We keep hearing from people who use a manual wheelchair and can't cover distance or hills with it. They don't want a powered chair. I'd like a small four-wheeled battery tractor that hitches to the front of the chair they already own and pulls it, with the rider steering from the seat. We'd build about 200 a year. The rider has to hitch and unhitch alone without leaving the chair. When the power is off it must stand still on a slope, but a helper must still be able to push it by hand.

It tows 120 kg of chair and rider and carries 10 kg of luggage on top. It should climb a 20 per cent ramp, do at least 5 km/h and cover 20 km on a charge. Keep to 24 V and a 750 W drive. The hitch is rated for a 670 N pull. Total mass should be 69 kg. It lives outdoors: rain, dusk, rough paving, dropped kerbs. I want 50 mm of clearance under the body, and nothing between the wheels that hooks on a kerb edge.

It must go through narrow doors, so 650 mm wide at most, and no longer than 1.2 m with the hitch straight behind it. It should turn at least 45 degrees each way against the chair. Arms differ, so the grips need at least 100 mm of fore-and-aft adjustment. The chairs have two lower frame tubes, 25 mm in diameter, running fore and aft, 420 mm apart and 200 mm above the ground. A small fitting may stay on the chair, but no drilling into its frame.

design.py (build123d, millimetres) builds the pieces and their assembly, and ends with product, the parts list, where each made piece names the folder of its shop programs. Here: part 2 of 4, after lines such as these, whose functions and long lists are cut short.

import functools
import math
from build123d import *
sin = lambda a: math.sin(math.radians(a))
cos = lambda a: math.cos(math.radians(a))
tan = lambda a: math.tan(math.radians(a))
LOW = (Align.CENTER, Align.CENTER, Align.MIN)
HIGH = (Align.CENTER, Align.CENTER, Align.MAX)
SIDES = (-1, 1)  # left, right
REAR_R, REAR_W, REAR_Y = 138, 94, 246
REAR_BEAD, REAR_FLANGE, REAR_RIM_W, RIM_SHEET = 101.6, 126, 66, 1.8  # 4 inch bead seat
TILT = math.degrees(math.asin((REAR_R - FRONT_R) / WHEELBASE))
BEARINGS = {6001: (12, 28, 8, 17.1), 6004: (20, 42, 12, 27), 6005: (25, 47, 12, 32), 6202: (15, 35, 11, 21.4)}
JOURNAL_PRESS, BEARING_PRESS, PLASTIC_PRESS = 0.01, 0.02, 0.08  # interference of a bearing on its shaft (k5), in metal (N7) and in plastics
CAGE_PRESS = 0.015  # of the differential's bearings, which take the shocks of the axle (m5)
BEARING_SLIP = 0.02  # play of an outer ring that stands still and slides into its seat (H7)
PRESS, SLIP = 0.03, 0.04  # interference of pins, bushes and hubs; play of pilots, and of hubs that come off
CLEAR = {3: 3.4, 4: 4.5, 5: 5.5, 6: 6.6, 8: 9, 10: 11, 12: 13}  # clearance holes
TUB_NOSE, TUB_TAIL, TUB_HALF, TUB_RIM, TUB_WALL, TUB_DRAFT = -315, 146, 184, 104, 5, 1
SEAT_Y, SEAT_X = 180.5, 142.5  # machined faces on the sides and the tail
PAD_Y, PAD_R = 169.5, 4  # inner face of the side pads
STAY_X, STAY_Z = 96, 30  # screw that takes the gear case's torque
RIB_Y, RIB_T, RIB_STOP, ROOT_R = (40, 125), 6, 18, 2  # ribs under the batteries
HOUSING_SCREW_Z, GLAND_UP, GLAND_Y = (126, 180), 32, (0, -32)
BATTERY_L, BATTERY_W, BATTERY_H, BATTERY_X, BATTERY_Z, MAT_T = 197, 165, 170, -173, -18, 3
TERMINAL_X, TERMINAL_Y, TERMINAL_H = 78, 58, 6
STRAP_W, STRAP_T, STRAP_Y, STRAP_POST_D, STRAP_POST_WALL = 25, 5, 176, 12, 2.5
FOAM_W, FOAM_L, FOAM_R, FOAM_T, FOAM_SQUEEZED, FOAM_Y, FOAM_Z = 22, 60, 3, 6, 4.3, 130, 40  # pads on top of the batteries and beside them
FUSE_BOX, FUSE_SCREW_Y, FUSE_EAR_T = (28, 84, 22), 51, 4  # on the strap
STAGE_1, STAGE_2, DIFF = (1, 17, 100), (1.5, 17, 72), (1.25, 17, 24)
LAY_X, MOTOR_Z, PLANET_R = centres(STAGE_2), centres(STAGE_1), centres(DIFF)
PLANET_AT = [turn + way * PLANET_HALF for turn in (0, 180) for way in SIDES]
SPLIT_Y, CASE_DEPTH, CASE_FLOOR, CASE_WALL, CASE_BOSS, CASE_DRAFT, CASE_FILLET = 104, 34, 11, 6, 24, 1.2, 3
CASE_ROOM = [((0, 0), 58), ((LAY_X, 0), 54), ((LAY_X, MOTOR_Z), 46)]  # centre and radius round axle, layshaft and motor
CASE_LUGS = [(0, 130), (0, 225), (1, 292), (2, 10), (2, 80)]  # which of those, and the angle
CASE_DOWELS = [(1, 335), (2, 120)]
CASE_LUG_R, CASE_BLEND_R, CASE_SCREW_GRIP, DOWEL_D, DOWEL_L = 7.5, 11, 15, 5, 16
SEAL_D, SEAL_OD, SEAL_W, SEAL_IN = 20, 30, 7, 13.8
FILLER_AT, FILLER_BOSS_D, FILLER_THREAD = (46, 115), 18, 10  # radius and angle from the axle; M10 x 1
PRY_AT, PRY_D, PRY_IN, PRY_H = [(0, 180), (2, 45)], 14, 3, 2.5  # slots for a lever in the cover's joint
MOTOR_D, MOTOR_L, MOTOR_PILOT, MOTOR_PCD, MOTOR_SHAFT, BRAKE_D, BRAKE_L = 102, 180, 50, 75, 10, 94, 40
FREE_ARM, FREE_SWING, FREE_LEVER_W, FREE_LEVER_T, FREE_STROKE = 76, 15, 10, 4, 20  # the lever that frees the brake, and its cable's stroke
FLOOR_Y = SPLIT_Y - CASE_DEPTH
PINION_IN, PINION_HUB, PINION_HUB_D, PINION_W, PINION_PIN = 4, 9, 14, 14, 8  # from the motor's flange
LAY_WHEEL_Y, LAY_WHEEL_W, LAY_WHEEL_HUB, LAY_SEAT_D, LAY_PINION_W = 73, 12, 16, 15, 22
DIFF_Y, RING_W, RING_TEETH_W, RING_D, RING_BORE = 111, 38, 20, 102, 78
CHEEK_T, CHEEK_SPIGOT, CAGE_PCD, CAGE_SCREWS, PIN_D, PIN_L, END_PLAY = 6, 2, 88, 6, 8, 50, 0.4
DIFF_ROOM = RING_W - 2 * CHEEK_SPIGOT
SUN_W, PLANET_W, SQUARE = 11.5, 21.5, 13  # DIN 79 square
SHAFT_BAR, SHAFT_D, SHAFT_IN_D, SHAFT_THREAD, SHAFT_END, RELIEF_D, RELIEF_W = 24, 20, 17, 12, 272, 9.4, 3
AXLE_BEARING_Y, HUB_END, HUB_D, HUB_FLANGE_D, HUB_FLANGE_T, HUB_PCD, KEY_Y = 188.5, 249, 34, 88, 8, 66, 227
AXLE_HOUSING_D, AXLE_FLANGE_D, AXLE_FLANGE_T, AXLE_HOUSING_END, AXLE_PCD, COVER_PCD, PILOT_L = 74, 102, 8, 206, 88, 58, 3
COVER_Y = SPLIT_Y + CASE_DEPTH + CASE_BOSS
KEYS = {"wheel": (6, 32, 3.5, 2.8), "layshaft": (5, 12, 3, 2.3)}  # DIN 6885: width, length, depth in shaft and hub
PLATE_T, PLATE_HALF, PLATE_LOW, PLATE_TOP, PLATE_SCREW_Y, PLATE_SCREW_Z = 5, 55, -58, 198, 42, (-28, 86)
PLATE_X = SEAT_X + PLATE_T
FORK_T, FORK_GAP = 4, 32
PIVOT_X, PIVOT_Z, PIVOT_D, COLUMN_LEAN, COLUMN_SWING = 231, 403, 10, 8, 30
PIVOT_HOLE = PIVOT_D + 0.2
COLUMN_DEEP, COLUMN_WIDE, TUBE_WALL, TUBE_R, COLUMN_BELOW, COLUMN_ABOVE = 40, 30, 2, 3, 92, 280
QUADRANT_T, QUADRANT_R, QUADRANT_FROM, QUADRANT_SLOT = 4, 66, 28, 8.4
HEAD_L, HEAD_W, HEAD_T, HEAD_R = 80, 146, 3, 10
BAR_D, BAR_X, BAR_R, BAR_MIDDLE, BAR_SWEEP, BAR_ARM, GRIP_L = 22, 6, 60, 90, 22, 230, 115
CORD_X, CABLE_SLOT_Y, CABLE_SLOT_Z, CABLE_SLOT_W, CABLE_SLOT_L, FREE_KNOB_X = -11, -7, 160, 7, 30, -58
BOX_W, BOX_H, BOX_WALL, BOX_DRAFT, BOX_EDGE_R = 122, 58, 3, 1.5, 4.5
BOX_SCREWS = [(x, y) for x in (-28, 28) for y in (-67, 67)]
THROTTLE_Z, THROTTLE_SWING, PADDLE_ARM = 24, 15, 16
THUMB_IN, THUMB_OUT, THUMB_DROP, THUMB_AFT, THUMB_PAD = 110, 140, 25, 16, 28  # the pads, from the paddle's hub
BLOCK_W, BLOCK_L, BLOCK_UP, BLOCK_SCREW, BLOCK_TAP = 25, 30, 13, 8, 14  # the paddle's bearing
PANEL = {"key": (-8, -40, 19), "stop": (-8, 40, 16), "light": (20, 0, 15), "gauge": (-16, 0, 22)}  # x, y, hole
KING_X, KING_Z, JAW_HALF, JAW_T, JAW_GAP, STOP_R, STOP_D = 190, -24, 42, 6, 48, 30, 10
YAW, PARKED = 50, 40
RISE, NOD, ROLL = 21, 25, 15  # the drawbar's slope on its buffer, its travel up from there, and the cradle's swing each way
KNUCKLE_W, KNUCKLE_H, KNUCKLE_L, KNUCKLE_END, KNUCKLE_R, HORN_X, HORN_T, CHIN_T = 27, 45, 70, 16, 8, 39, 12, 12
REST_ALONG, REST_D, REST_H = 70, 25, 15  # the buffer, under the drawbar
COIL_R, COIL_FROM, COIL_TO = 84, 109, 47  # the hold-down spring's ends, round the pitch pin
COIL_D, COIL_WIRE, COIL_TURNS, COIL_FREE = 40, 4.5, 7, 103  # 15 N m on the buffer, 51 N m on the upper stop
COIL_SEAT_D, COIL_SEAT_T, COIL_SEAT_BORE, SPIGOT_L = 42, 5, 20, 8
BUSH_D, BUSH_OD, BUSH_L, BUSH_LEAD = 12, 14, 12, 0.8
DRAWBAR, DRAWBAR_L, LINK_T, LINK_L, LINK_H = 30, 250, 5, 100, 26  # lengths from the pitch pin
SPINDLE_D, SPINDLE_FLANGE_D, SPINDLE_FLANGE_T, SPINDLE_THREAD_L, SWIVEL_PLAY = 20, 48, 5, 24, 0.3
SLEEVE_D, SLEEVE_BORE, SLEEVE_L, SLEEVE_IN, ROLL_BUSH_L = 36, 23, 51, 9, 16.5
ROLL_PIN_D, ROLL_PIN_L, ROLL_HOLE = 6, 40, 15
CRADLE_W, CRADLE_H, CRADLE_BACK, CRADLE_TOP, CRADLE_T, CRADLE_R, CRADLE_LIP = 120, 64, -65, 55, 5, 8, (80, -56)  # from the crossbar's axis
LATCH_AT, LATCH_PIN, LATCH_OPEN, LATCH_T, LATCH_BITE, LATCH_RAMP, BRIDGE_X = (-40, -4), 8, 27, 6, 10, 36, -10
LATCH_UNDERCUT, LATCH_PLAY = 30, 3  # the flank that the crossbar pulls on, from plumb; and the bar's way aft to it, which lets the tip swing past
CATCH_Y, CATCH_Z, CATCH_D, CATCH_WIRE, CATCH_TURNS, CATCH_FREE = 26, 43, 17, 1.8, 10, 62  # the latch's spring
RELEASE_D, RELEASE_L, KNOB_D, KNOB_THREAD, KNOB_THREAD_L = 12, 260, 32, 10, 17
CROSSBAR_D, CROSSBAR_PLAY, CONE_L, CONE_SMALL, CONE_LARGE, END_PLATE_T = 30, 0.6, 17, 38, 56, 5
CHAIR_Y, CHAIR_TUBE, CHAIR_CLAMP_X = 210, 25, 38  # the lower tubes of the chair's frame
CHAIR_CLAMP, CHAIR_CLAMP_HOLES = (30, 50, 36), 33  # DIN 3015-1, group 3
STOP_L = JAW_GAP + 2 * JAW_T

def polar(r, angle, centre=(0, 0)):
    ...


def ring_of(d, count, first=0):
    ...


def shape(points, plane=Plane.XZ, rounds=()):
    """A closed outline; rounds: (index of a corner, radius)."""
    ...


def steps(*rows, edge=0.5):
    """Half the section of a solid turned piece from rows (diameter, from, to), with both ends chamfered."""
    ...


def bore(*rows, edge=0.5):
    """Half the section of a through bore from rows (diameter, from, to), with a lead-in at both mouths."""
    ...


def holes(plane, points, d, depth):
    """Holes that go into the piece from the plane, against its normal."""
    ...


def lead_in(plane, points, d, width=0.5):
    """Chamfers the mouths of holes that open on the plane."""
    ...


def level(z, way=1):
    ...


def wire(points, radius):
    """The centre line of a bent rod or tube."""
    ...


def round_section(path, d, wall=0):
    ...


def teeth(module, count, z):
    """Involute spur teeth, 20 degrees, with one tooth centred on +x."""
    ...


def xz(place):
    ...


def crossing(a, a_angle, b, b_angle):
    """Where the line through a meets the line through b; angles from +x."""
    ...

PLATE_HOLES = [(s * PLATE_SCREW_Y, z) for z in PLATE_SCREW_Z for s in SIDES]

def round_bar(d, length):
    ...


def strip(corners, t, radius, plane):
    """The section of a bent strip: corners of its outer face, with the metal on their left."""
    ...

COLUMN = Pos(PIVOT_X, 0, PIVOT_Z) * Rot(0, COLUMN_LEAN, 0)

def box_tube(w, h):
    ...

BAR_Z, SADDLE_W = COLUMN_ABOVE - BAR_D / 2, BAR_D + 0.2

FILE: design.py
def make_column():
    """The handlebar lies in a saddle through both flanks; a slot in its front lets the freewheel's cable in."""
    with BuildPart() as column:
        extrude(Pos(0, 0, -COLUMN_BELOW) * box_tube(COLUMN_DEEP, COLUMN_WIDE), COLUMN_BELOW + COLUMN_ABOVE)
        holes(Plane.XZ.offset(COLUMN_WIDE / 2), [(0, 0)], PIVOT_HOLE, COLUMN_WIDE)
        with BuildSketch(Plane.XZ), Locations((BAR_X, BAR_Z + BAR_D / 2)):
            SlotCenterToCenter(BAR_D, SADDLE_W, rotation=90)
        extrude(amount=COLUMN_WIDE, both=True, mode=Mode.SUBTRACT)
        with BuildSketch(Plane.YZ), Locations((CABLE_SLOT_Y, CABLE_SLOT_Z)):
            SlotOverall(CABLE_SLOT_L, CABLE_SLOT_W, rotation=90)
        extrude(amount=-COLUMN_DEEP, mode=Mode.SUBTRACT)
    return column.part


PLATE_TOP_HOLES = [(s * PLATE_SCREW_Y, z) for z in HOUSING_SCREW_Z for s in SIDES]


def make_upright_plate():
    with BuildPart() as plate:
        with BuildSketch(), Locations((0, (PLATE_LOW + PLATE_TOP) / 2)):
            RectangleRounded(2 * PLATE_HALF, PLATE_TOP - PLATE_LOW, 10)
        extrude(amount=PLATE_T)
        holes(level(PLATE_T), PLATE_HOLES, CLEAR[8], PLATE_T)
        holes(level(PLATE_T), PLATE_TOP_HOLES, CLEAR[6], PLATE_T)
    return plate.part


QUADRANT_OUT = QUADRANT_R + 12
QUADRANT_ENDS = (QUADRANT_FROM - 90, QUADRANT_FROM + COLUMN_SWING - 90)


def make_quadrant():
    """The slot's ends stop the column upright and at its full lean."""
    back, last = COLUMN_DEEP / 2, QUADRANT_ENDS[1] + 10
    foot = (back, -math.sqrt(QUADRANT_OUT**2 - back**2))
    with BuildPart() as quadrant:
        with BuildSketch():
            with BuildLine():
                RadiusArc(foot, polar(QUADRANT_OUT, last), -QUADRANT_OUT)
                Polyline(polar(QUADRANT_OUT, last), (back, -16), foot)
            make_face()
            over = math.degrees((QUADRANT_SLOT - 8) / 2 / QUADRANT_R)
            SlotArc(CenterArc((0, 0), QUADRANT_R, QUADRANT_ENDS[0] + over, COLUMN_SWING - 2 * over), QUADRANT_SLOT, mode=Mode.SUBTRACT)
        extrude(amount=QUADRANT_T)
    return quadrant.part


CLAMP_SPACER_L, CLAMP_SPACER_BORE, LEVER_TAP, WELD_NUT_H = (FORK_GAP - QUADRANT_T) / 2, 8.5, 15, 6.5


def make_clamp_spacer():
    with BuildPart() as spacer:
        revolve(steps((16, 0, CLAMP_SPACER_L), edge=0.3), Axis.Z)
        Hole(CLAMP_SPACER_BORE / 2)
    return spacer.part


def make_lever_insert():
    with BuildPart() as insert:
        revolve(steps((16, 0, 5.5), (13.6, 5.5, 18), (5.3, 18, 25), (10, 25, 29.5)), Axis.Z)
        holes(level(0, -1), [(0, 0)], 8, LEVER_TAP)
    return insert.part


def make_clamping_lever():
    """Adjustable, 78 long: a hand clamps with 3.5 kN, which holds 90 N m at the column's pivot."""
    with BuildPart() as lever:
        for x, z, w, h in [(0, 21.7, 13.6, 11), (23.4, 26.7, 12, 9.2), (50.7, 37.8, 14, 9.7), (78, 42.6, 15, 8.8)]:
            with BuildSketch(Plane((x, 0, z), x_dir=(0, 1, 0), z_dir=(1, 0, 0))):
                Ellipse(w / 2, h / 2)
        loft()
        fillet(lever.edges().group_by(Axis.X)[-1], 2.2)
        revolve(shape([(0, 5.5), (11, 5.5), (9.7, 31), (0, 31)], rounds=[(2, 1.8)]), Axis.Z)
        revolve(steps((13.8, 5.5, 18.4), (5.5, 18.4, 19.2), (10.4, 19.2, 31), edge=0), Axis.Z, mode=Mode.SUBTRACT)
    return lever.part


# ---------------------------------------------------------------- handlebar and controls

CORD_THREAD, CORD_GRIP_H = 13, 19  # M13 x 1
BOX = COLUMN * Pos(0, 0, COLUMN_ABOVE + HEAD_T)
THROTTLE_ON_BOX = Pos(HEAD_L / 2 - 1 - THROTTLE_Z * tan(BOX_DRAFT), 0, THROTTLE_Z) * Rot(0, 90 - BOX_DRAFT, 0)  # z aft, y across
THROTTLE = BOX * THROTTLE_ON_BOX
POT_HOLE, POT_SHAFT, POT_OUT, PADDLE_GAP, PADDLE_HUB, PANEL_PLAY = 10, 6, 22, 8, 14, 0.3
PADDLE_HUB_R, POT_FLAT, INSERT_HOLE, INSERT_L = 13, 1.5, 5, 6
over_plate = lambda aft: (THROTTLE_Z + aft * sin(BOX_DRAFT)) / cos(BOX_DRAFT)  # the throttle's axis
TONGUE_L, TONGUE_HALF = 18, (over_plate(PADDLE_GAP) - PADDLE_ARM / 2 / cos(THROTTLE_SWING)) / tan(THROTTLE_SWING)
BLOCK_AT = PADDLE_GAP + PADDLE_HUB + 1.2 + BLOCK_L / 2  # its middle, behind the hub and a bush's flange
BLOCK_X = (THROTTLE_ON_BOX * Pos(over_plate(BLOCK_AT), 0, BLOCK_AT)).position.X
BLOCK_SCREWS = [(BLOCK_X + s * BLOCK_SCREW, 0) for s in SIDES]
FREE_THREAD, FREE_GUIDE_L = 10, 40  # M10 x 1


def make_head_plate():
    """The edges of its tongue stop the paddle, so that the thumbs don't load the potentiometer's own stops."""
    with BuildPart() as plate:
        with BuildSketch():
            RectangleRounded(HEAD_L, HEAD_W, HEAD_R)
            with Locations((HEAD_L / 2, 0)):
                RectangleRounded(2 * TONGUE_L, 2 * TONGUE_HALF, 4)
            with Locations((BLOCK_X - BLOCK_L / 2, 0)):
                RectangleRounded(2 * BLOCK_L + 6, BLOCK_W + 6, 4)
            with Locations((FREE_KNOB_X + 14, 0)):
                SlotCenterToCenter(28, 28)
        extrude(amount=HEAD_T)
        for at, d in [([(CORD_X, 0)], CORD_THREAD), (BOX_SCREWS, 3), (BLOCK_SCREWS, CLEAR[5]), ([(FREE_KNOB_X, 0)], FREE_THREAD + PANEL_PLAY)]:
            holes(level(HEAD_T), at, d, HEAD_T)
    return plate.part


def make_freewheel_guide():
    """The origin is on the head plate."""
    with BuildPart() as guide:
        add(hexagon(14, 4))
        revolve(steps((FREE_THREAD, -FREE_GUIDE_L, 1)), Axis.Z)
        revolve(steps((5.4, -FREE_GUIDE_L, -33), (8.1, -33, FREE_STROKE - 28), (6.1, FREE_STROKE - 28, 4), edge=0), Axis.Z, mode=Mode.SUBTRACT)
    return guide.part


def make_freewheel_knob():
    """Pulled and twisted, it locks; twisted back, the brake's springs draw it home."""
    with BuildPart() as knob:
        revolve(shape([(0, -32), (4, -32), (4, -28), (3, -28), (3, 4), (6, 4), (6, 22), (14, 26), (14, 34), (0, 34)], rounds=[(6, 5), (7, 1.5), (8, 4)]), Axis.Z)
    return knob.part


def make_cord_grip():
    with BuildPart() as grip:
        revolve(steps((CORD_THREAD, -10, 0), (17.5, 0, CORD_GRIP_H)), Axis.Z)
        with Locations(Plane((0, 0, 10.5), z_dir=(1, 0, 0))):
            Cylinder(2.5, 11.2, align=LOW)  # clamping screw
        revolve(bore((9.5, -10, CORD_GRIP_H)), Axis.Z, mode=Mode.SUBTRACT)
    return grip.part


def bar_path():
    end = polar(BAR_ARM, 90 - BAR_SWEEP, (0, BAR_MIDDLE / 2))
    return wire([(end[0], -end[1], 0), (0, -BAR_MIDDLE / 2, 0), (0, BAR_MIDDLE / 2, 0), (*end, 0)], BAR_R)


def make_handlebar():
    with BuildPart() as bar:
        sweep(round_section(bar_path(), BAR_D, TUBE_WALL), bar_path())
    return bar.part


def make_grip():
    """For a 22 mm bar; the origin is the bar's end."""
    bore_r = 0.97 * BAR_D / 2  # it is stretched on
    with BuildPart() as grip:
        revolve(shape([(0, 4), (16, 4), (16, -6), (15, -9), (16.5, -55), (14.5, 8 - GRIP_L), (19, 4 - GRIP_L), (19, -GRIP_L), (bore_r, -GRIP_L), (bore_r, 0), (0, 0)], rounds=[(1, 3), (4, 300)]), Axis.Z)
    return grip.part


def box_form(wall=0):
    """The control box as a solid block, or the room in it."""
    inset = 2 * wall / cos(BOX_DRAFT)
    with BuildPart() as form:
        with BuildSketch():
            RectangleRounded(HEAD_L - 2 - inset, BOX_W - inset, HEAD_R - wall)
        extrude(amount=BOX_H - wall, taper=BOX_DRAFT)
        fillet(form.edges().group_by(Axis.Z)[-1], BOX_EDGE_R - wall)
    return form.part


def moulded_box():
    with BuildPart() as box:
        with BuildSketch():
            RectangleRounded(HEAD_L, HEAD_W, HEAD_R)
        extrude(amount=BOX_WALL)  # flange
        add(box_form())
        add(box_form(BOX_WALL), mode=Mode.SUBTRACT)
        holes(level(BOX_WALL), BOX_SCREWS, CLEAR[3], BOX_WALL)
        for x, y, d in PANEL.values():
            holes(level(BOX_H), [(x, y)], d + PANEL_PLAY, BOX_WALL)
    return box.part


def make_control_box():
    with BuildPart() as box:
        add(moulded_box())
        holes(Plane(THROTTLE_ON_BOX).offset(1), [(0, 0)], POT_HOLE + PANEL_PLAY, BOX_WALL + 2)
    return box.part


def make_paddle():
    """A see-saw with a pad under each thumb: one drives ahead, the other back. Its x points down and its z aft."""
    h, knee = PADDLE_ARM / 2, TONGUE_HALF + 10
    both = lambda half: [*half, *[(a, -y) for a, y in half[::-1]]]
    arm = [(-h, knee + 4), (THUMB_DROP, THUMB_IN), (THUMB_DROP, THUMB_OUT), (THUMB_DROP + h, THUMB_OUT), (THUMB_DROP + h, THUMB_IN - 8), (h, knee)]
    plan = [(0, knee), (THUMB_AFT, THUMB_IN), (THUMB_AFT, THUMB_OUT), (THUMB_AFT + THUMB_PAD, THUMB_OUT), (THUMB_AFT + THUMB_PAD, THUMB_IN), (PADDLE_HUB, knee)]
    with BuildPart() as paddle:
        extrude(shape(both(arm), Plane.XY, [(k, 12) for k in (0, 1, 10, 11)]), THUMB_AFT + THUMB_PAD, dir=(0, 0, 1))
        extrude(shape(both(plan), Plane.ZY, [(k, 8) for k in (2, 3, 4, 7, 8, 9)]), THUMB_OUT, both=True, mode=Mode.INTERSECT)
        Cylinder(PADDLE_HUB_R, PADDLE_HUB, align=LOW)
        Hole((BUSH_D + 0.1) / 2)
        mouth = Plane((-PADDLE_HUB_R, 0, PADDLE_HUB / 2), z_dir=(-1, 0, 0))
        holes(mouth, [(0, 0)], INSERT_HOLE, INSERT_L + 0.5)
        holes(mouth, [(0, 0)], CLEAR[4], PADDLE_HUB_R)  # for the set screw, through the shaft and on to the potentiometer's flat
    return paddle.part


PADDLE_SHAFT_L, PADDLE_SHAFT_HEAD = BLOCK_AT + BLOCK_L / 2 + 1.2 - PADDLE_GAP, 16
POT_SOCKET, POT_SOCKET_L, SET_SCREW_HOLE = POT_SHAFT + 0.2, POT_OUT - PADDLE_GAP + 2, 4.2


def make_paddle_shaft():
    """It carries the paddle in bushes of its own, so that the potentiometer is only turned."""
    with BuildPart() as shaft:
        revolve(steps((BUSH_D - SLIP, 0, PADDLE_SHAFT_L), (PADDLE_SHAFT_HEAD, PADDLE_SHAFT_L, PADDLE_SHAFT_L + 3)), Axis.Z)
        holes(level(0, -1), [(0, 0)], POT_SOCKET, POT_SOCKET_L)
        holes(Plane((-BUSH_D / 2, 0, PADDLE_HUB / 2), z_dir=(-1, 0, 0)), [(0, 0)], SET_SCREW_HOLE, BUSH_D / 2)
    return shaft.part


BLOCK_FOOT = Pos(over_plate(BLOCK_AT), 0, 0) * Rot(0, 90 + BOX_DRAFT, 0)  # z out of it


def make_throttle_block():
    """Its foot is bevelled, so that its bore lies in line with the potentiometer in the box's drafted wall."""
    with BuildPart() as block:
        with Locations((-BLOCK_UP, 0, 0)):
            Box(2 * THROTTLE_Z, BLOCK_W, BLOCK_L, align=(Align.MIN, Align.CENTER, Align.CENTER))
        split(bisect_by=Plane(BLOCK_FOOT), keep=Keep.BOTTOM)
        revolve(bore((BUSH_OD, -BLOCK_L / 2, BLOCK_L / 2), edge=BUSH_LEAD), Axis.Z, mode=Mode.SUBTRACT)
        holes(Plane(BLOCK_FOOT), [(s * BLOCK_SCREW, 0) for s in SIDES], 5, BLOCK_TAP)
    return block.part


def make_throttle_body():
    with BuildPart() as body:
        revolve(steps((28, -BOX_WALL - 22, -BOX_WALL), (POT_HOLE, -BOX_WALL, 6)), Axis.Z)
        holes(level(6), [(0, 0)], POT_SHAFT + 0.1, 20)
    return body.part


def make_throttle_shaft():
    with BuildPart() as shaft:
        revolve(steps((POT_SHAFT, -14, POT_OUT)), Axis.Z)
        with Locations((-POT_FLAT - POT_SHAFT / 2, 0, PADDLE_GAP)):
            Box(POT_SHAFT, POT_SHAFT, POT_OUT, align=LOW, mode=Mode.SUBTRACT)
    return shaft.part


def panel_nut(d, af, height):
    with BuildPart() as nut:
        with BuildSketch():
            RegularPolygon(af / 2, 6, major_radius=False)
            Circle(d / 2, mode=Mode.SUBTRACT)
        extrude(amount=height)
    return nut.part


def make_key_switch():
    with BuildPart() as switch:
        revolve(steps((17, -34, -14), (PANEL["key"][2], -14, 0), (23, 0, 3), edge=1), Axis.Z)
        with BuildSketch(Plane.XZ):
            with Locations((0, 6)):
                Rectangle(7, 8)
            with Locations((0, 19)):
                Circle(10)  # the key
        extrude(amount=1, both=True)
    return switch.part


def make_stop_button():
    with BuildPart() as button:
        revolve(shape([(0, -30), (7.5, -30), (7.5, -12), (PANEL["stop"][2] / 2, -12), (PANEL["stop"][2] / 2, 0), (11, 0), (11, 7), (6.5, 7), (6.5, 12), (15, 12), (15, 21), (0, 21)], rounds=[(10, 5)]), Axis.Z)
    return button.part


def make_light_switch():
    with BuildPart() as switch:
        revolve(steps((PANEL["light"][2], -16, 0), (18, 0, 2)), Axis.Z)
        extrude(shape([(-5, 2), (5, 2), (5, 5), (0, 3), (-5, 3)]), 4, both=True)
        for side in SIDES:  # latches
            extrude(shape([(side * 7, -BOX_WALL), (side * 8.1, -BOX_WALL), (side * 7, -10)]), 2, both=True)
    return switch.part


def make_charge_gauge():
    with BuildPart() as gauge:
        revolve(steps((PANEL["gauge"][2], -24, 0), (28, 0, 4), edge=1), Axis.Z)
        with Locations((0, 0, 4)), GridLocations(0, 3.6, 1, 5):
            Box(8, 2.4, 1)  # lamps
    return gauge.part


# ---------------------------------------------------------------- coupling

STOP_AT = [polar(STOP_R, s * (YAW + math.degrees(math.asin((KNUCKLE_W + STOP_D) / 2 / STOP_R)))) for s in SIDES]
KING_THREAD, KING_HOLE = 10, BUSH_D + 0.2


def jaw_plate(under):
    """A level plate with its underside at that height over the knuckle's middle; it reaches ahead to the leaning upright plate."""
    back = (PLATE_X - KING_X - under * sin(TILT)) / cos(TILT)
    with BuildPart() as plate:
        extrude(shape([(back, -JAW_HALF), (9, -JAW_HALF), (22, 0), (9, JAW_HALF), (back, JAW_HALF)], Plane.XY, [(1, 10), (2, 30), (3, 10)]), JAW_T)
        Hole(KING_HOLE / 2)
        holes(level(JAW_T), STOP_AT, STOP_D + 0.2, JAW_T)
    return plate.part


def make_jaw():
    return jaw_plate(JAW_GAP / 2)


def make_lower_jaw():
    return jaw_plate(-STOP_L / 2)


def make_stop_post():
    return round_bar(STOP_D, STOP_L)


# Places on the knuckle, whose origin is in the middle of the king pin
ON_REST = Pos(KNUCKLE_L, 0, 0) * Rot(0, -RISE, 0)  # the drawbar, from the pitch pin
CHIN = ON_REST * Pos(REST_ALONG, 0, -DRAWBAR / 2 - REST_H)
COIL_L = 2 * COIL_R * sin((COIL_FROM - COIL_TO) / 2)
COIL = Pos(KNUCKLE_L, 0, 0) * Rot(0, -COIL_FROM, 0) * Pos(COIL_R, 0, 0) * Rot(0, 180 + (COIL_FROM - COIL_TO) / 2, 0)  # z aft, along the spring


def knuckle_side():
    """A horn for the spring, a chin for the buffer, and between them a roof that stops the drawbar's end."""
    h, nose, tip, top = KNUCKLE_H / 2, -KNUCKLE_W / 2, REST_D / 2 + 2, RISE + NOD
    on_chin = lambda x, z: xz(CHIN * Pos(x, 0, z))
    on_horn = lambda down, ahead: xz(COIL * Pos(down, 0, -COIL_SEAT_T - ahead))
    clear, roof = [(polar(r, angle, (KNUCKLE_L, 0)), angle + 90) for r, angle in ((KNUCKLE_END - 1.5, RISE), (KNUCKLE_END, top))]
    chin = [(HORN_X, -h), crossing((HORN_X, -h), -25, on_chin(0, -CHIN_T), RISE), on_chin(tip, -CHIN_T), on_chin(tip, 0), crossing(on_chin(0, 0), RISE, *clear)]
    horn = [on_horn(28, 0), on_horn(-14, 0), on_horn(-14, HORN_T - 2), on_horn(30, HORN_T), (HORN_X, h + 12), (HORN_X, h)]
    points = [(nose, -h), *chin, crossing(*clear, *roof), crossing(*roof, (0, h), 0), *horn, (nose, h)]
    radii = [2, KNUCKLE_R, 30, 2, 2, KNUCKLE_R, 10, 10, KNUCKLE_R, 2, 2, 10, KNUCKLE_R, KNUCKLE_R, 2]
    return shape(points, rounds=enumerate(radii))


def make_knuckle():
    with BuildPart() as knuckle:
        extrude(knuckle_side(), KNUCKLE_W / 2, both=True)
        for side in SIDES:
            for face in (level(side * KNUCKLE_H / 2, side), Plane((KNUCKLE_L, side * KNUCKLE_W / 2, 0), z_dir=(0, side, 0))):
                holes(face, [(0, 0)], BUSH_OD, KNUCKLE_H / 2)
                lead_in(face, [(0, 0)], BUSH_OD, BUSH_LEAD)
        holes(Plane(CHIN), [(0, 0)], 6, CHIN_T)
    return knuckle.part


def make_drawbar_buffer():
    with BuildPart() as buffer:
        revolve(steps((6, -CHIN_T + 2, 0), (REST_D, 0, REST_H)), Axis.Z)
    return buffer.part


def make_spring_seat():
    with BuildPart() as seat:
        revolve(steps((COIL_SEAT_D, -COIL_SEAT_T, 0), (COIL_D - 2 * COIL_WIRE - 1, 0, SPIGOT_L), edge=0.5), Axis.Z)
        Hole(COIL_SEAT_BORE / 2)
    return seat.part


def make_hold_down_spring():
    return ring(COIL_D - 2 * COIL_WIRE, COIL_D, COIL_L)


def make_drawbar():
    """Its z runs from the pitch pin; the far end is mitred, so that the spindle lies level."""
    with BuildPart() as tube:
        extrude(Pos(0, 0, KNUCKLE_END) * box_tube(DRAWBAR, DRAWBAR), DRAWBAR_L)
        split(bisect_by=Plane(Pos(0, 0, DRAWBAR_L) * Rot(0, RISE, 0)), keep=Keep.BOTTOM)
    return tube.part


def make_drawbar_link():
    """Its ear carries the spring's seat."""
    h = LINK_H / 2
    on_ear = lambda down, aft: xz(ON_REST.inverse() * COIL * Pos(down, 0, COIL_L + COIL_SEAT_T + aft))
    ear = [on_ear(-16, 8), on_ear(-16, 0), crossing(on_ear(0, 0), (COIL_FROM + COIL_TO) / 2 - RISE, (0, h), 0)]
    with BuildPart() as link:
        with BuildSketch():
            add(shape([(0, -h), (LINK_L, -h), *ear, (0, h)], Plane.XY, [(1, 12), (2, 3), (3, 2), (4, 3)]))
            Circle(h)
        extrude(amount=LINK_T)
        Hole(KING_HOLE / 2)
    return link.part


ROLL_BUSH_T = (SLEEVE_BORE - SPINDLE_D) / 2
SLEEVE_AT = SPINDLE_FLANGE_T + ROLL_BUSH_T + SWIVEL_PLAY / 2  # along the spindle
SPINDLE_L, ROLL_PIN_AT = SLEEVE_AT + SLEEVE_L + ROLL_BUSH_T + SWIVEL_PLAY / 2, SLEEVE_AT + SLEEVE_L / 2


def make_roll_spindle():
    """The cradle swings on it, so that all wheels stay down on uneven ground."""
    with BuildPart() as spindle:
        revolve(steps((SPINDLE_FLANGE_D, 0, SPINDLE_FLANGE_T), (SPINDLE_D - SLIP, SPINDLE_FLANGE_T, SPINDLE_L), (RELIEF_D, SPINDLE_L, SPINDLE_L + RELIEF_W),
                      (SHAFT_THREAD, SPINDLE_L + RELIEF_W, SPINDLE_L + SPINDLE_THREAD_L)), Axis.Z)
        holes(Plane.XZ.offset(SPINDLE_D / 2), [(0, ROLL_PIN_AT)], ROLL_PIN_D, SPINDLE_D)
    return spindle.part


def make_roll_sleeve():
    """The edges of its cross hole meet the spindle's pin at the ends of the swing."""
    with BuildPart() as sleeve:
        revolve(steps((SLEEVE_D, 0, SLEEVE_L)), Axis.Z)
        revolve(bore((SLEEVE_BORE, 0, SLEEVE_L), edge=1), Axis.Z, mode=Mode.SUBTRACT)
        holes(Plane.XZ.offset(SLEEVE_D / 2), [(0, SLEEVE_L / 2)], ROLL_HOLE, SLEEVE_D)
    return sleeve.part


# Cradle and latch have their origin on the crossbar's axis
CHEEK_FROM, SLOT_R = CRADLE_BACK + CRADLE_T + CRADLE_R, (CROSSBAR_D + CROSSBAR_PLAY) / 2
CRADLE_HOLES = [((0, 0), SLEEVE_D + 0.2), ((CATCH_Y, CATCH_Z), 8)]  # in its back: (y, z), diameter
LATCH_HOLE, CATCH_L = LATCH_PIN + 0.2, BRIDGE_X - CRADLE_BACK - CRADLE_T


def cradle_cheek(plane):
    """A slot with a wide mouth for the crossbar, and a horn that the latch's bridge meets when it is open."""
    h, (x, z) = CRADLE_H / 2, CRADLE_LIP
    stop = polar(BRIDGE_X - LATCH_AT[0], LATCH_OPEN, LATCH_AT), LATCH_OPEN + 90
    points = [(CHEEK_FROM, -h), (14, -h), (x - 6, z - 10), (x, z), (18, -SLOT_R), (0, -SLOT_R), (0, SLOT_R), (14, SLOT_R), (40, h), crossing(*stop, (0, h), 0), crossing(*stop, (0, CRADLE_TOP), 0), (CHEEK_FROM, CRADLE_TOP)]
    with BuildSketch(plane) as cheek:
        add(shape(points, Plane.XY, [(1, 20), (2, 4), (3, 4), (4, 15), (7, 10), (8, 2), (9, 3), (10, 2)]))
        Circle(SLOT_R, mode=Mode.SUBTRACT)
        with Locations(LATCH_AT):
            Circle(LATCH_HOLE / 2, mode=Mode.SUBTRACT)
    return cheek.sketch


def make_cradle():
    w = CRADLE_W / 2
    with BuildPart() as cradle:
        plan = [(CHEEK_FROM + 1, w), (CRADLE_BACK, w), (CRADLE_BACK, -w), (CHEEK_FROM + 1, -w)]
        extrude(strip(plan, CRADLE_T, CRADLE_R, level(-CRADLE_H / 2)), CRADLE_H / 2 + CRADLE_TOP, dir=(0, 0, 1))
        for side in SIDES:
            extrude(cradle_cheek(Plane.XZ.offset(side * (w - CRADLE_T / 2))), CRADLE_T / 2, both=True)
        for at, d in CRADLE_HOLES:
            holes(Plane.YZ.offset(CRADLE_BACK + CRADLE_T), [at], d, CRADLE_T)
    return cradle.part


def make_latch_hook():
    """The crossbar lifts it by its ramp. Its flank reaches under the bar, so the pull holds it shut while the bar turns in it."""
    (x, z), r, face, over, top = LATCH_AT, 11, SLOT_R + 0.2, SLOT_R + 1, CRADLE_H / 2
    tip, throat = (face + 4, -LATCH_BITE), (face + LATCH_PLAY + 2, over)
    flank = polar(CROSSBAR_D / 2, -LATCH_UNDERCUT, (LATCH_PLAY, 0)), 90 - LATCH_UNDERCUT
    points = [(x - r, z - r), (x + r, z - r), (-20, over), throat, crossing(*flank, throat, 90), crossing(*flank, tip, 0), tip,
              crossing(tip, LATCH_RAMP, (0, over + 3), 0), (face + 10, top), (x + 8, top), (x - r, z + r)]
    with BuildPart() as hook:
        extrude(shape(points, Plane.XY, [(0, 10), (1, 10), (2, 8), (3, 6), (4, 6), (5, 1), (6, 3), (7, 2), (8, 20), (9, 15), (10, 15)]), LATCH_T)
        holes(level(LATCH_T), [LATCH_AT], LATCH_HOLE, LATCH_T)
    return hook.part


def make_latch_bridge():
    """It joins the hooks and rests on the cradle's cheeks. Its x runs across and its y up."""
    with BuildPart() as bridge:
        with BuildSketch(), Locations((0, (CRADLE_H / 2 + CRADLE_TOP) / 2)):
            RectangleRounded(CRADLE_W + 4, CRADLE_TOP - CRADLE_H / 2, 2)
        extrude(amount=LATCH_T)
        holes(level(LATCH_T), [(CATCH_Y, CATCH_Z)], 8, LATCH_T)
    return bridge.part


def make_latch_spring():
    return ring(CATCH_D - 2 * CATCH_WIRE, CATCH_D, CATCH_L)


KNOB_RELIEF_D = 7.7


def make_release_lever():
    """It stands between the rider's knees; a push of 20 N ahead opens the latch once the chair no longer pulls on it."""
    with BuildPart() as lever:
        revolve(steps((RELEASE_D, 0, RELEASE_L), (KNOB_RELIEF_D, RELEASE_L, RELEASE_L + RELIEF_W), (KNOB_THREAD, RELEASE_L + RELIEF_W, RELEASE_L + KNOB_THREAD_L)), Axis.Z)
    return lever.part


def make_release_knob():
    """DIN 319."""
    with BuildPart() as knob:
        with Locations((0, 0, 13)):
            Sphere(KNOB_D / 2)
        split(bisect_by=Plane.XY)
        holes(level(0, -1), [(0, 0)], KNOB_THREAD, KNOB_THREAD_L + 2)
    return knob.part


CROSSBAR_HALF, CONE_Y, CONE_BORE = CHAIR_Y - CHAIR_CLAMP[2] / 2 - END_PLATE_T, CRADLE_W / 2 + 0.5, CROSSBAR_D + 0.3
CHAIR_SCREWS = [(CHAIR_CLAMP_X, s * CHAIR_CLAMP_HOLES / 2) for s in SIDES]


def make_crossbar():
    """The chair's half of the coupling: it stays clamped under the front of the seat."""
    with BuildPart() as bar:
        Cylinder(CROSSBAR_D / 2, 2 * CROSSBAR_HALF)
        Hole(CROSSBAR_D / 2 - TUBE_WALL)
    return bar.part


def make_crossbar_cone():
    """Its slope steers the cradle to the middle of the bar, and its small face keeps it there."""
    with BuildPart() as cone:
        revolve(shape([(0, 0), (CONE_SMALL / 2, 0), (CONE_LARGE / 2, CONE_L - 2), (CONE_LARGE / 2, CONE_L), (0, CONE_L)]), Axis.Z)
        Hole(CONE_BORE / 2)
        lead_in(level(0, -1), [(0, 0)], CONE_BORE)
    return cone.part


def make_crossbar_plate():
    r, (w, h, _) = CROSSBAR_D / 2 + 5, CHAIR_CLAMP
    with BuildPart() as plate:
        with BuildSketch():
            add(shape([(0, -r), (CHAIR_CLAMP_X - w / 2, -h / 2), (CHAIR_CLAMP_X + w / 2, -h / 2), (CHAIR_CLAMP_X + w / 2, h / 2), (CHAIR_CLAMP_X - w / 2, h / 2), (0, r)], Plane.XY, [(2, 3), (3, 3)]))
            Circle(r)
        extrude(amount=END_PLATE_T)
        Hole(10)  # vents the bar
        holes(level(END_PLATE_T), CHAIR_SCREWS, 6, END_PLATE_T)
    return plate.part


def make_chair_clamp():
    """Its two halves grip a tube of the chair's frame."""
    with BuildPart() as clamp:
        Box(*CHAIR_CLAMP, align=LOW)
        holes(Plane.YZ.offset(CHAIR_CLAMP[0] / 2), [(0, CHAIR_CLAMP[2] / 2)], CHAIR_TUBE, CHAIR_CLAMP[0])
        holes(level(CHAIR_CLAMP[2]), [(0, y) for x, y in CHAIR_SCREWS], CLEAR[6], CHAIR_CLAMP[2])
    return clamp.part


def flanged_bush(d, outside, length, flange):
    wall = (outside - d) / 2
    with BuildPart() as bush:
        revolve(steps((outside + PRESS, wall - length, 0), (flange, 0, wall), edge=0.3), Axis.Z)
        Hole(d / 2)
    return bush.part


def make_plain_bush():
    return flanged_bush(BUSH_D, BUSH_OD, BUSH_L, 20)


def make_roll_bush():
    return flanged_bush(SPINDLE_D, SLEEVE_BORE, ROLL_BUSH_L, 30)

# ---------------------------------------------------------------- gear case
# Pieces of the drive unit have x aft, y up and z toward the left wheel.

def case_outline(grow):
    """Round all three shafts."""
    rim = []
    for k, (centre, r) in enumerate(CASE_ROOM):
        ways = []
        for (a, ra), (b, rb) in ((CASE_ROOM[k - 1], CASE_ROOM[k]), (CASE_ROOM[k], CASE_ROOM[(k + 1) % 3])):
            ways.append(math.degrees(math.atan2(b[1] - a[1], b[0] - a[0]) - math.acos((ra - rb) / math.dist(a, b))))
        span = (ways[1] - ways[0]) % 360
        rim.append([polar(r + grow, ways[0] + span * f, centre) for f in (0, 0.5, 1)])
    with BuildSketch() as sketch:
        with BuildLine():
            for k, arc in enumerate(rim):
                ThreePointArc(*arc)
                Line(rim[k - 1][2], arc[0])
        make_face()
    return sketch.sketch


lug_at = lambda k, angle: polar(CASE_ROOM[k][1] + CASE_LUG_R, angle, CASE_ROOM[k][0])
CASE_SCREWS, CASE_PINS = [lug_at(*lug) for lug in CASE_LUGS], [lug_at(*lug) for lug in CASE_DOWELS]
MOTOR_SCREWS = [polar(MOTOR_PCD / 2, a, (LAY_X, MOTOR_Z)) for a in (45, 135, 225, 315)]
COVER_SCREWS, FILLER = ring_of(COVER_PCD, 4, 45), polar(*FILLER_AT)
PRY_SLOTS = [polar(CASE_ROOM[k][1] + CASE_WALL - PRY_IN + PRY_D / 2, angle, CASE_ROOM[k][0]) for k, angle in PRY_AT]
CASE_H = CASE_DEPTH + CASE_FLOOR
AXLE_SEATS = [(BEARINGS[6005][1] + BEARING_SLIP, BEARINGS[6005][2] + END_PLAY / 2), (40, 13)]  # diameter and depth below the floor
LAY_SEATS = [(BEARINGS[6001][1] + BEARING_SLIP, BEARINGS[6001][2] + END_PLAY / 2), (22, 8.7)]
CASE_BOSS_D, STAY_BOSS_D, HEAD_DEPTH, TAP_DEPTH, MOTOR_HEAD_D, CASE_HEAD_D = 58, 20, 6.5, 14, 11, 9.5


@functools.cache
def case_flange():
    """The outline with a blended lug at each screw and dowel."""
    outline = case_outline(CASE_WALL)
    with BuildSketch() as flange:
        add(outline)
        with Locations(*CASE_SCREWS, *CASE_PINS):
            Circle(CASE_LUG_R)
        offset(amount=CASE_BLEND_R)
        offset(amount=-CASE_BLEND_R)
    return flange.sketch


DOWEL_DEPTH, STAY_TAP = 10, 18
DOWEL_HOLE = {1: DOWEL_D - 0.02, -1: DOWEL_D + 0.02}  # tight in the case, free in its cover
CASE_BOSSES = {  # centre, diameter at the top, and its height above the joint; 1 is the case, -1 its cover
    1: [((0, 0), CASE_BOSS_D, CASE_DEPTH + CASE_BOSS), ((LAY_X, MOTOR_Z), 96, CASE_H), ((LAY_X, 0), 40, CASE_H), (FILLER, FILLER_BOSS_D, CASE_H)],
    -1: [((0, 0), AXLE_HOUSING_D, CASE_DEPTH + CASE_BOSS), ((STAY_X, STAY_Z), STAY_BOSS_D, CASE_DEPTH + CASE_BOSS), ((LAY_X, 0), 40, CASE_H)],
}


def case_outside(way, stock=0):
    """The case or its cover as a solid block, with stock on the joint and on the bosses. The joint is on z = 0."""
    skin = CASE_DEPTH + CASE_WALL
    with BuildPart() as block:
        extrude(case_flange(), skin, taper=CASE_DRAFT)
        for at, d, height in CASE_BOSSES[way]:
            with Locations((*at, skin)):
                Cone(d / 2 + (height - skin) * tan(2), d / 2 - stock * tan(2), height + stock - skin, align=LOW)
        top = block.faces().filter_by(Plane.XY).sort_by(Axis.Z)[1]
        fillet([edge for root in top.inner_wires() for edge in root.edges()], ROOT_R)
        if stock:
            extrude(block.faces().sort_by(Axis.Z)[0], stock)
    return block.part if way > 0 else block.part.mirror(Plane.XY)


def case_room(way):
    with BuildPart() as room:
        extrude(case_outline(0), CASE_DEPTH, taper=CASE_DRAFT)
        fillet(room.edges().group_by(Axis.Z)[-1], CASE_FILLET)
    return room.part if way > 0 else room.part.mirror(Plane.XY)


def case_half(way):
    """What the case and its cover share. Their joint is sealed with liquid gasket."""
    seen = lambda points: [(x, -way * y) for x, y in points]
    with BuildPart() as half:
        add(case_outside(way))
        add(case_room(way), mode=Mode.SUBTRACT)
        floor = level(way * CASE_DEPTH, -way)
        for at, seats in (((0, 0), [*AXLE_SEATS, (SEAL_OD, CASE_BOSS)]), ((LAY_X, 0), LAY_SEATS)):
            for d, depth in seats:
                holes(floor, [at], d, depth)
            lead_in(floor, [at], seats[0][0])
        lead_in(level(way * (CASE_DEPTH + CASE_BOSS), way), [(0, 0)], SEAL_OD)
        holes(level(0, -way), seen(CASE_PINS), DOWEL_HOLE[way], DOWEL_DEPTH)
    return half.part


def make_gear_case():
    with BuildPart() as case:
        add(case_half(1))
        holes(level(0, -1), [(x, -y) for x, y in CASE_SCREWS], 5, TAP_DEPTH)
        holes(level(CASE_H), [(LAY_X, MOTOR_Z)], MOTOR_PILOT, CASE_FLOOR)
        lead_in(level(CASE_H), [(LAY_X, MOTOR_Z)], MOTOR_PILOT)
        holes(level(CASE_H), MOTOR_SCREWS, CLEAR[6], CASE_FLOOR)
        holes(level(CASE_DEPTH + HEAD_DEPTH), MOTOR_SCREWS, MOTOR_HEAD_D, HEAD_DEPTH + CASE_FILLET)
        holes(level(CASE_H), [FILLER], FILLER_THREAD, CASE_FLOOR)
    return case.part


def make_gear_cover():
    with BuildPart() as cover:
        add(case_half(-1))
        holes(level(0), CASE_SCREWS, CLEAR[5], CASE_H)
        holes(level(-CASE_SCREW_GRIP), CASE_SCREWS, CASE_HEAD_D, CASE_H)
        holes(level(0), PRY_SLOTS, PRY_D, PRY_H)
        top = level(-CASE_DEPTH - CASE_BOSS, -1)
        holes(top, COVER_SCREWS, 6, TAP_DEPTH)
        holes(top, [(STAY_X, -STAY_Z)], 8, STAY_TAP)
    return cover.part


def make_filler_plug():
    """DIN 908."""
    with BuildPart() as plug:
        revolve(steps((FILLER_THREAD, -8, 0), (14, 0, 3)), Axis.Z)
        with BuildSketch(level(3)):
            RegularPolygon(2.5, 6, major_radius=False)
        extrude(amount=-5, mode=Mode.SUBTRACT)
    return plug.part


# ---------------------------------------------------------------- motor and brake (bought; the origin is on the flange)

PINION_TIP, STACK_L = PINION_IN + PINION_HUB + PINION_W, MOTOR_L - 86


def make_motor_stator():
    r = MOTOR_D / 2
    with BuildPart() as stator:
        revolve(steps((MOTOR_PILOT - SLIP, -3, 0), (MOTOR_D, 0, 16), (MOTOR_D - 2, 16, MOTOR_L - 30), (MOTOR_D, MOTOR_L - 30, MOTOR_L), edge=0.8), Axis.Z)
        revolve(steps((12.1, -3, 16), (2 * r - 12, 16, MOTOR_L - 12), (12.1, MOTOR_L - 12, MOTOR_L), edge=0), Axis.Z, mode=Mode.SUBTRACT)
        with BuildSketch(Plane.XY.offset(28)):  # two magnets
            Circle(r - 6)
            Circle(33, mode=Mode.SUBTRACT)
            Rectangle(28, MOTOR_D, mode=Mode.SUBTRACT)
        extrude(amount=STACK_L + 4)
        with Locations((0, 0, MOTOR_L - 30)), PolarLocations(32, 2):
            Box(27.6, 10, 16)  # brushes
        holes(level(0, -1), ring_of(MOTOR_PCD, 4, 45), 6, 14)
        with Locations((0, r, MOTOR_L - 15)):
            Box(34, 16, 22)  # terminal box
    return stator.part


def make_motor_rotor():
    """It is ordered with a cross hole in its shaft."""
    with BuildPart() as rotor:
        revolve(steps((MOTOR_SHAFT, -PINION_TIP, -3), (12, -3, 20), (52, 20, 30), (64, 30, 30 + STACK_L), (52, 30 + STACK_L, 42 + STACK_L), (36, 42 + STACK_L, MOTOR_L - 20), (12, MOTOR_L - 20, MOTOR_L + 6), (68, MOTOR_L + 6, MOTOR_L + 12)), Axis.Z)
        with Locations((0, 0, 30 + STACK_L / 2)), PolarLocations(31, 13):
            Box(4, 2.5, STACK_L, mode=Mode.SUBTRACT)  # slots of the armature
        holes(Plane.YZ.offset(MOTOR_SHAFT / 2), [(0, -PINION_PIN)], 3, MOTOR_SHAFT)
    return rotor.part


FREE_RING, FREE_REACH = (60, 84), 48  # the cam ring inside the brake; from the lever to the cable's abutment


def make_motor_brake():
    """Springs press its armature on the rotor's disc; its coil or its lever frees it."""
    w = FREE_LEVER_W / 2
    window = [(0, -w), (-BRAKE_D, -w), polar(BRAKE_D, 180 - FREE_SWING, polar(w, 90 - FREE_SWING)), polar(w, 90 - FREE_SWING)]
    with BuildPart() as brake:
        revolve(steps((BRAKE_D, 0, BRAKE_L), edge=1.5), Axis.Z)
        with Locations((-20, BRAKE_D / 2 - 2, BRAKE_L / 2)):
            Box(20, 16, 12)  # release switch and terminals
        with Locations((-FREE_ARM - 7, FREE_REACH, BRAKE_L / 2)):
            Box(FREE_ARM - 15, 5, 12, align=(Align.MIN, Align.CENTER, Align.CENTER))  # abutment
        holes(Plane((-FREE_ARM, FREE_REACH + 3, BRAKE_L / 2), z_dir=(0, 1, 0)), [(0, 0)], 5.4, 6)
        with BuildSketch(Plane.XY.offset(BRAKE_L / 2)):
            Circle(FREE_RING[1] / 2 + 0.1)
            Polygon(*window[::-1], align=None)
            Circle(FREE_RING[0] / 2 - 0.05, mode=Mode.SUBTRACT)
        extrude(amount=FREE_LEVER_T / 2 + 0.1, both=True, mode=Mode.SUBTRACT)
        revolve(steps((20, 0, 5.8), (70, 5.8, 12.2), (26, 12.2, BRAKE_L - 3), edge=0), Axis.Z, mode=Mode.SUBTRACT)
    return brake.part


def make_brake_lever():
    with BuildPart() as lever:
        with BuildSketch(Plane.XY.offset(BRAKE_L / 2)):
            Circle(FREE_RING[1] / 2)
            with Locations((-FREE_ARM / 2, 0)):
                SlotCenterToCenter(FREE_ARM, FREE_LEVER_W)
            Circle(FREE_RING[0] / 2, mode=Mode.SUBTRACT)
        extrude(amount=FREE_LEVER_T / 2, both=True)
    return lever.part


# ---------------------------------------------------------------- gears

def make_motor_pinion():
    with BuildPart() as pinion:
        extrude(teeth(STAGE_1[0], STAGE_1[1], 0), PINION_W, dir=(0, 0, 1))
        revolve(steps((PINION_HUB_D, PINION_W - 1, PINION_W + PINION_HUB), edge=0.3), Axis.Z)
        revolve(bore((MOTOR_SHAFT, 0, PINION_W + PINION_HUB), edge=0.3), Axis.Z, mode=Mode.SUBTRACT)
        holes(Plane.YZ.offset(8), [(0, PINION_TIP - PINION_PIN)], 3, 16)
    return pinion.part


def hub_keyway(key, d, length):
    width, _, _, depth = KEYS[key]
    Box(d / 2 + depth, width, length, align=(Align.MIN, Align.CENTER, Align.MIN), mode=Mode.SUBTRACT)


def shaft_keyway(key, d, z):
    width, length, depth, _ = KEYS[key]
    with BuildSketch(Plane((d / 2 - depth, 0, z), x_dir=(0, 0, 1), z_dir=(1, 0, 0))) as slot:
        SlotOverall(length, width)
    extrude(slot.sketch, depth + 1, dir=(1, 0, 0), mode=Mode.SUBTRACT)


LAY_WHEEL_HOLES, LAY_WHEEL_HOLE_D = ring_of(60, 6, 30), 18


def make_lay_wheel():
    """The origin is on its hub's face."""
    hub = LAY_WHEEL_HUB - LAY_WHEEL_W
    with BuildPart() as wheel:
        extrude(teeth(STAGE_1[0], STAGE_1[2], hub), LAY_WHEEL_W, dir=(0, 0, 1))
        revolve(steps((26, 0, hub + 1)), Axis.Z)
        revolve(bore((LAY_SEAT_D, 0, LAY_WHEEL_HUB)), Axis.Z, mode=Mode.SUBTRACT)
        hub_keyway("layshaft", LAY_SEAT_D, LAY_WHEEL_HUB)
        holes(level(LAY_WHEEL_HUB), LAY_WHEEL_HOLES, LAY_WHEEL_HOLE_D, LAY_WHEEL_HUB)
    return wheel.part


LAY_TEETH = (SPLIT_Y - DIFF_Y - LAY_PINION_W / 2, SPLIT_Y - DIFF_Y + LAY_PINION_W / 2)
LAY_SHOULDER = SPLIT_Y - LAY_WHEEL_Y - LAY_WHEEL_HUB
LAY_KEY_Z, LAY_END, LAY_JOURNAL = LAY_SHOULDER + LAY_WHEEL_HUB / 2, CASE_DEPTH + BEARINGS[6001][2], BEARINGS[6001][0] + JOURNAL_PRESS


def make_layshaft():
    """The origin is on the case's joint."""
    with BuildPart() as shaft:
        revolve(steps((LAY_JOURNAL, -LAY_END, -CASE_DEPTH), (16, -CASE_DEPTH, LAY_TEETH[0]), (20, LAY_TEETH[0], LAY_SHOULDER), (LAY_SEAT_D + PRESS, LAY_SHOULDER, CASE_DEPTH), (LAY_JOURNAL, CASE_DEPTH, LAY_END)), Axis.Z)
        extrude(teeth(STAGE_2[0], STAGE_2[1], LAY_TEETH[0]), LAY_PINION_W, dir=(0, 0, 1))
        shaft_keyway("layshaft", LAY_SEAT_D, LAY_KEY_Z)
    return shaft.part


CAGE_HOLES = ring_of(CAGE_PCD, CAGE_SCREWS)
PIN_HOLES = [polar(PLANET_R, a) for a in PLANET_AT]


def make_final_wheel():
    """The last wheel of the train is also the drum of the differential."""
    with BuildPart() as wheel:
        revolve(steps((RING_D, -RING_W / 2, RING_W / 2)), Axis.Z)
        extrude(teeth(STAGE_2[0], STAGE_2[2], -RING_TEETH_W / 2), RING_TEETH_W, dir=(0, 0, 1))
        revolve(bore((RING_BORE, -RING_W / 2, RING_W / 2)), Axis.Z, mode=Mode.SUBTRACT)
        holes(level(RING_W / 2), CAGE_HOLES, CLEAR[5], RING_W)
    return wheel.part


CAGE_JOURNAL, CAGE_JOURNAL_L, PIN_SLIP, PIN_SEAT = BEARINGS[6005][0] + CAGE_PRESS, BEARINGS[6005][2], PIN_D + 0.03, PIN_D - PRESS
CHEEK_LAND = 12


def cage_cheek(to_floor, screw_hole, pin_hole):
    """The origin is on the face that bears on the final wheel. The half shaft runs on a short land, so it may lie a little out of line."""
    top = to_floor + CAGE_JOURNAL_L
    with BuildPart() as cheek:
        revolve(steps((RING_BORE - SLIP, -CHEEK_SPIGOT, 0), (RING_D, 0, CHEEK_T), (30, CHEEK_T, to_floor), (CAGE_JOURNAL, to_floor, top)), Axis.Z)
        revolve(bore((SHAFT_IN_D, -CHEEK_SPIGOT, CHEEK_LAND), (SHAFT_IN_D + 1, CHEEK_LAND + 1, top)), Axis.Z, mode=Mode.SUBTRACT)
        holes(level(CHEEK_T), PIN_HOLES, pin_hole, CHEEK_T + CHEEK_SPIGOT)
        holes(level(CHEEK_T), CAGE_HOLES, screw_hole, CHEEK_T)
    return cheek.part


COUNTERSINK_D = 11.3


def make_left_cheek():
    with BuildPart() as cheek:
        add(cage_cheek(DIFF_Y - RING_W / 2 - FLOOR_Y, CLEAR[5], PIN_SLIP))
        with Locations((0, 0, CHEEK_T)), Locations(*CAGE_HOLES):
            Cone(CLEAR[5] / 2, COUNTERSINK_D / 2, (COUNTERSINK_D - CLEAR[5]) / 2, align=HIGH, mode=Mode.SUBTRACT)
    return cheek.part


def make_right_cheek():
    return cage_cheek(SPLIT_Y + CASE_DEPTH - DIFF_Y - RING_W / 2, 5, PIN_SEAT)


SUN_L, PLANET_L, SOCKET_AF, SOCKET_R, PLANET_BORE = DIFF_ROOM / 2 - END_PLAY / 2, DIFF_ROOM - END_PLAY, SQUARE + 0.2, 1, PIN_D + 0.05


def make_sun():
    """The origin is on its outer face; its neck reaches to the middle of the cage."""
    with BuildPart() as sun:
        extrude(teeth(DIFF[0], DIFF[2], 0), SUN_W, dir=(0, 0, 1))
        revolve(steps((24, SUN_W - 1, SUN_L)), Axis.Z)
        with BuildSketch():
            RectangleRounded(SOCKET_AF, SOCKET_AF, SOCKET_R)
        extrude(amount=SUN_L, mode=Mode.SUBTRACT)
    return sun.part


def make_planet():
    """Its teeth reach from one sun to its partner; its neck passes the other sun."""
    with BuildPart() as planet:
        extrude(teeth(DIFF[0], DIFF[1], 0), PLANET_W, dir=(0, 0, 1))
        revolve(steps((13, PLANET_W - 1, PLANET_L)), Axis.Z)
        revolve(bore((PLANET_BORE, 0, PLANET_L), edge=0.3), Axis.Z, mode=Mode.SUBTRACT)
    return planet.part


# ---------------------------------------------------------------- half shafts and hubs

SQUARE_L, SHAFT_GAP, THREAD_Y = 17.5, 1, HUB_END - 1
BEARING_OUT = AXLE_BEARING_Y + BEARINGS[6004][2]
SHAFT_JOURNAL, SEAL_CONE = SHAFT_IN_D - 0.05, 3  # the cone leads the seal's lip on to its land, to DIN 3760


def half_shaft_ends(side):
    """Along its own z, which is the distance out from the tractor's middle: its inner end, and where the seal's land starts and ends."""
    floor = side * SPLIT_Y + CASE_DEPTH
    return side * DIFF_Y + SHAFT_GAP, floor + CAGE_JOURNAL_L + SEAL_CONE, floor + CASE_BOSS + PILOT_L + 1


def half_shaft(side):
    inner, land, collar = half_shaft_ends(side)
    with BuildPart() as shaft:
        revolve(steps((SHAFT_JOURNAL, inner, land - SEAL_CONE), (SEAL_D, land, collar), (SHAFT_BAR, collar, AXLE_BEARING_Y), (SHAFT_D, AXLE_BEARING_Y, BEARING_OUT), (SHAFT_D - SLIP, BEARING_OUT + 2, THREAD_Y),
                      (RELIEF_D, THREAD_Y, THREAD_Y + RELIEF_W), (SHAFT_THREAD, THREAD_Y + RELIEF_W, SHAFT_END), edge=0.4), Axis.Z)
        with BuildSketch(Plane.XY.offset(inner)):
            Circle(SHAFT_BAR / 2)
            Rectangle(SQUARE, SQUARE, mode=Mode.SUBTRACT)
        extrude(amount=SQUARE_L, mode=Mode.SUBTRACT)
        shaft_keyway("wheel", SHAFT_D, KEY_Y)
    return shaft.part


def make_long_half_shaft():
    return half_shaft(-1)


def make_short_half_shaft():
    return half_shaft(1)


CLIP_T, CLIP_GROOVE_D, CLIP_GROOVE_W = 1.75, 44.5, 1.85  # DIN 472 42 x 1.75
COVER_HEAD_Y, COVER_HEAD_D = 197.5, 10.5


def axle_housing(inner_rows):
    """Its z is the distance out from the tractor's middle."""
    od, flange = BEARINGS[6004][1] - BEARING_PRESS, SEAT_Y + AXLE_FLANGE_T
    with BuildPart() as housing:
        revolve(steps(*inner_rows, (AXLE_FLANGE_D, SEAT_Y, flange), (AXLE_HOUSING_D, flange, AXLE_HOUSING_END), edge=0.8), Axis.Z)
        revolve(bore((SHAFT_BAR + 1, inner_rows[0][1], AXLE_BEARING_Y - 2), (36, AXLE_BEARING_Y - 2, AXLE_BEARING_Y), (od, AXLE_BEARING_Y, BEARING_OUT), (CLIP_GROOVE_D, BEARING_OUT, BEARING_OUT + CLIP_GROOVE_W), (od, BEARING_OUT + CLIP_GROOVE_W, AXLE_HOUSING_END)), Axis.Z, mode=Mode.SUBTRACT)
        holes(level(flange), ring_of(AXLE_PCD, 6), CLEAR[6], AXLE_FLANGE_T)
    return housing.part


def make_left_axle_housing():
    return axle_housing([(AXLE_HOUSING_D - 0.05, PAD_Y, SEAT_Y)])


def make_right_axle_housing():
    """It also carries the gear case, on a pilot and four screws."""
    with BuildPart() as housing:
        add(axle_housing([(SEAL_OD - SLIP, COVER_Y - PILOT_L, COVER_Y), (AXLE_HOUSING_D - 0.05, COVER_Y, SEAT_Y)]))
        holes(level(AXLE_HOUSING_END), COVER_SCREWS, CLEAR[6], AXLE_HOUSING_END - COVER_Y)
        holes(level(AXLE_HOUSING_END), COVER_SCREWS, COVER_HEAD_D, AXLE_HOUSING_END - COVER_HEAD_Y)
    return housing.part


HUB_L, HUB_FACE = HUB_END - BEARING_OUT, REAR_Y - RIM_SHEET - BEARING_OUT
HUB_NOSE_D, HUB_NOSE_L, HUB_NOSE_BEVEL = 30, 6, 2.5  # the nose passes the circlip, and its bevel leaves a face for the bearing's inner ring alone


def make_wheel_hub():
    with BuildPart() as hub:
        revolve(steps((HUB_NOSE_D, 0, HUB_NOSE_L), (HUB_D, HUB_NOSE_L, HUB_FACE - HUB_FLANGE_T), (HUB_FLANGE_D, HUB_FACE - HUB_FLANGE_T, HUB_FACE), (HUB_D, HUB_FACE, HUB_L)), Axis.Z)
        revolve(shape([(HUB_NOSE_D / 2 - HUB_NOSE_BEVEL, 0), (HUB_NOSE_D / 2, 0), (HUB_NOSE_D / 2, HUB_NOSE_BEVEL)]), Axis.Z, mode=Mode.SUBTRACT)
        revolve(bore((SHAFT_D, 0, HUB_L)), Axis.Z, mode=Mode.SUBTRACT)
        hub_keyway("wheel", SHAFT_D, HUB_L)
        holes(level(HUB_FACE), ring_of(HUB_PCD, 4), 8, HUB_FLANGE_T)
    return hub.part


# ---------------------------------------------------------------- supply and controller

def make_battery():
    with BuildPart() as battery:
        with BuildSketch():
            RectangleRounded(BATTERY_L - 2, BATTERY_W - 2, 5)
        extrude(amount=BATTERY_H - 16)
        with BuildSketch(Plane.XY.offset(BATTERY_H - 16)):
            RectangleRounded(BATTERY_L, BATTERY_W, 6)  # lid
        extrude(amount=16)
        with Locations(*[(s * TERMINAL_X, TERMINAL_Y, BATTERY_H) for s in SIDES]):
            Cylinder(8, TERMINAL_H, align=LOW)
        holes(level(BATTERY_H + TERMINAL_H), [(s * TERMINAL_X, TERMINAL_Y) for s in SIDES], 6, 12)
        with Locations((0, -30, BATTERY_H)), GridLocations(28, 0, 6, 1):
            Cylinder(8, 1, align=HIGH, mode=Mode.SUBTRACT)  # valve caps
    return battery.part


def make_battery_mat():
    with BuildPart() as mat:
        with BuildSketch():
            RectangleRounded(BATTERY_L, 2 * BATTERY_W - 24, 12)
        extrude(amount=MAT_T)
    return mat.part


def make_battery_strap():
    with BuildPart() as strap:
        with BuildSketch():
            RectangleRounded(STRAP_W, 2 * STRAP_Y + 18, 6)
        extrude(amount=STRAP_T)
        holes(level(STRAP_T), [(0, s * STRAP_Y) for s in SIDES], CLEAR[6], STRAP_T)
        holes(level(STRAP_T), [(0, s * FUSE_SCREW_Y) for s in SIDES], 4, STRAP_T)
    return strap.part


BATTERY_TOP = BATTERY_Z + BATTERY_H
STRAP_Z = BATTERY_TOP + FOAM_SQUEEZED


def make_strap_post():
    return ring(STRAP_POST_D - 2 * STRAP_POST_WALL, STRAP_POST_D, STRAP_Z - TUB_RIM)


def make_battery_pad():
    with BuildPart() as pad:
        with BuildSketch():
            RectangleRounded(FOAM_W, FOAM_L, FOAM_R)
        extrude(amount=FOAM_T)
    return pad.part
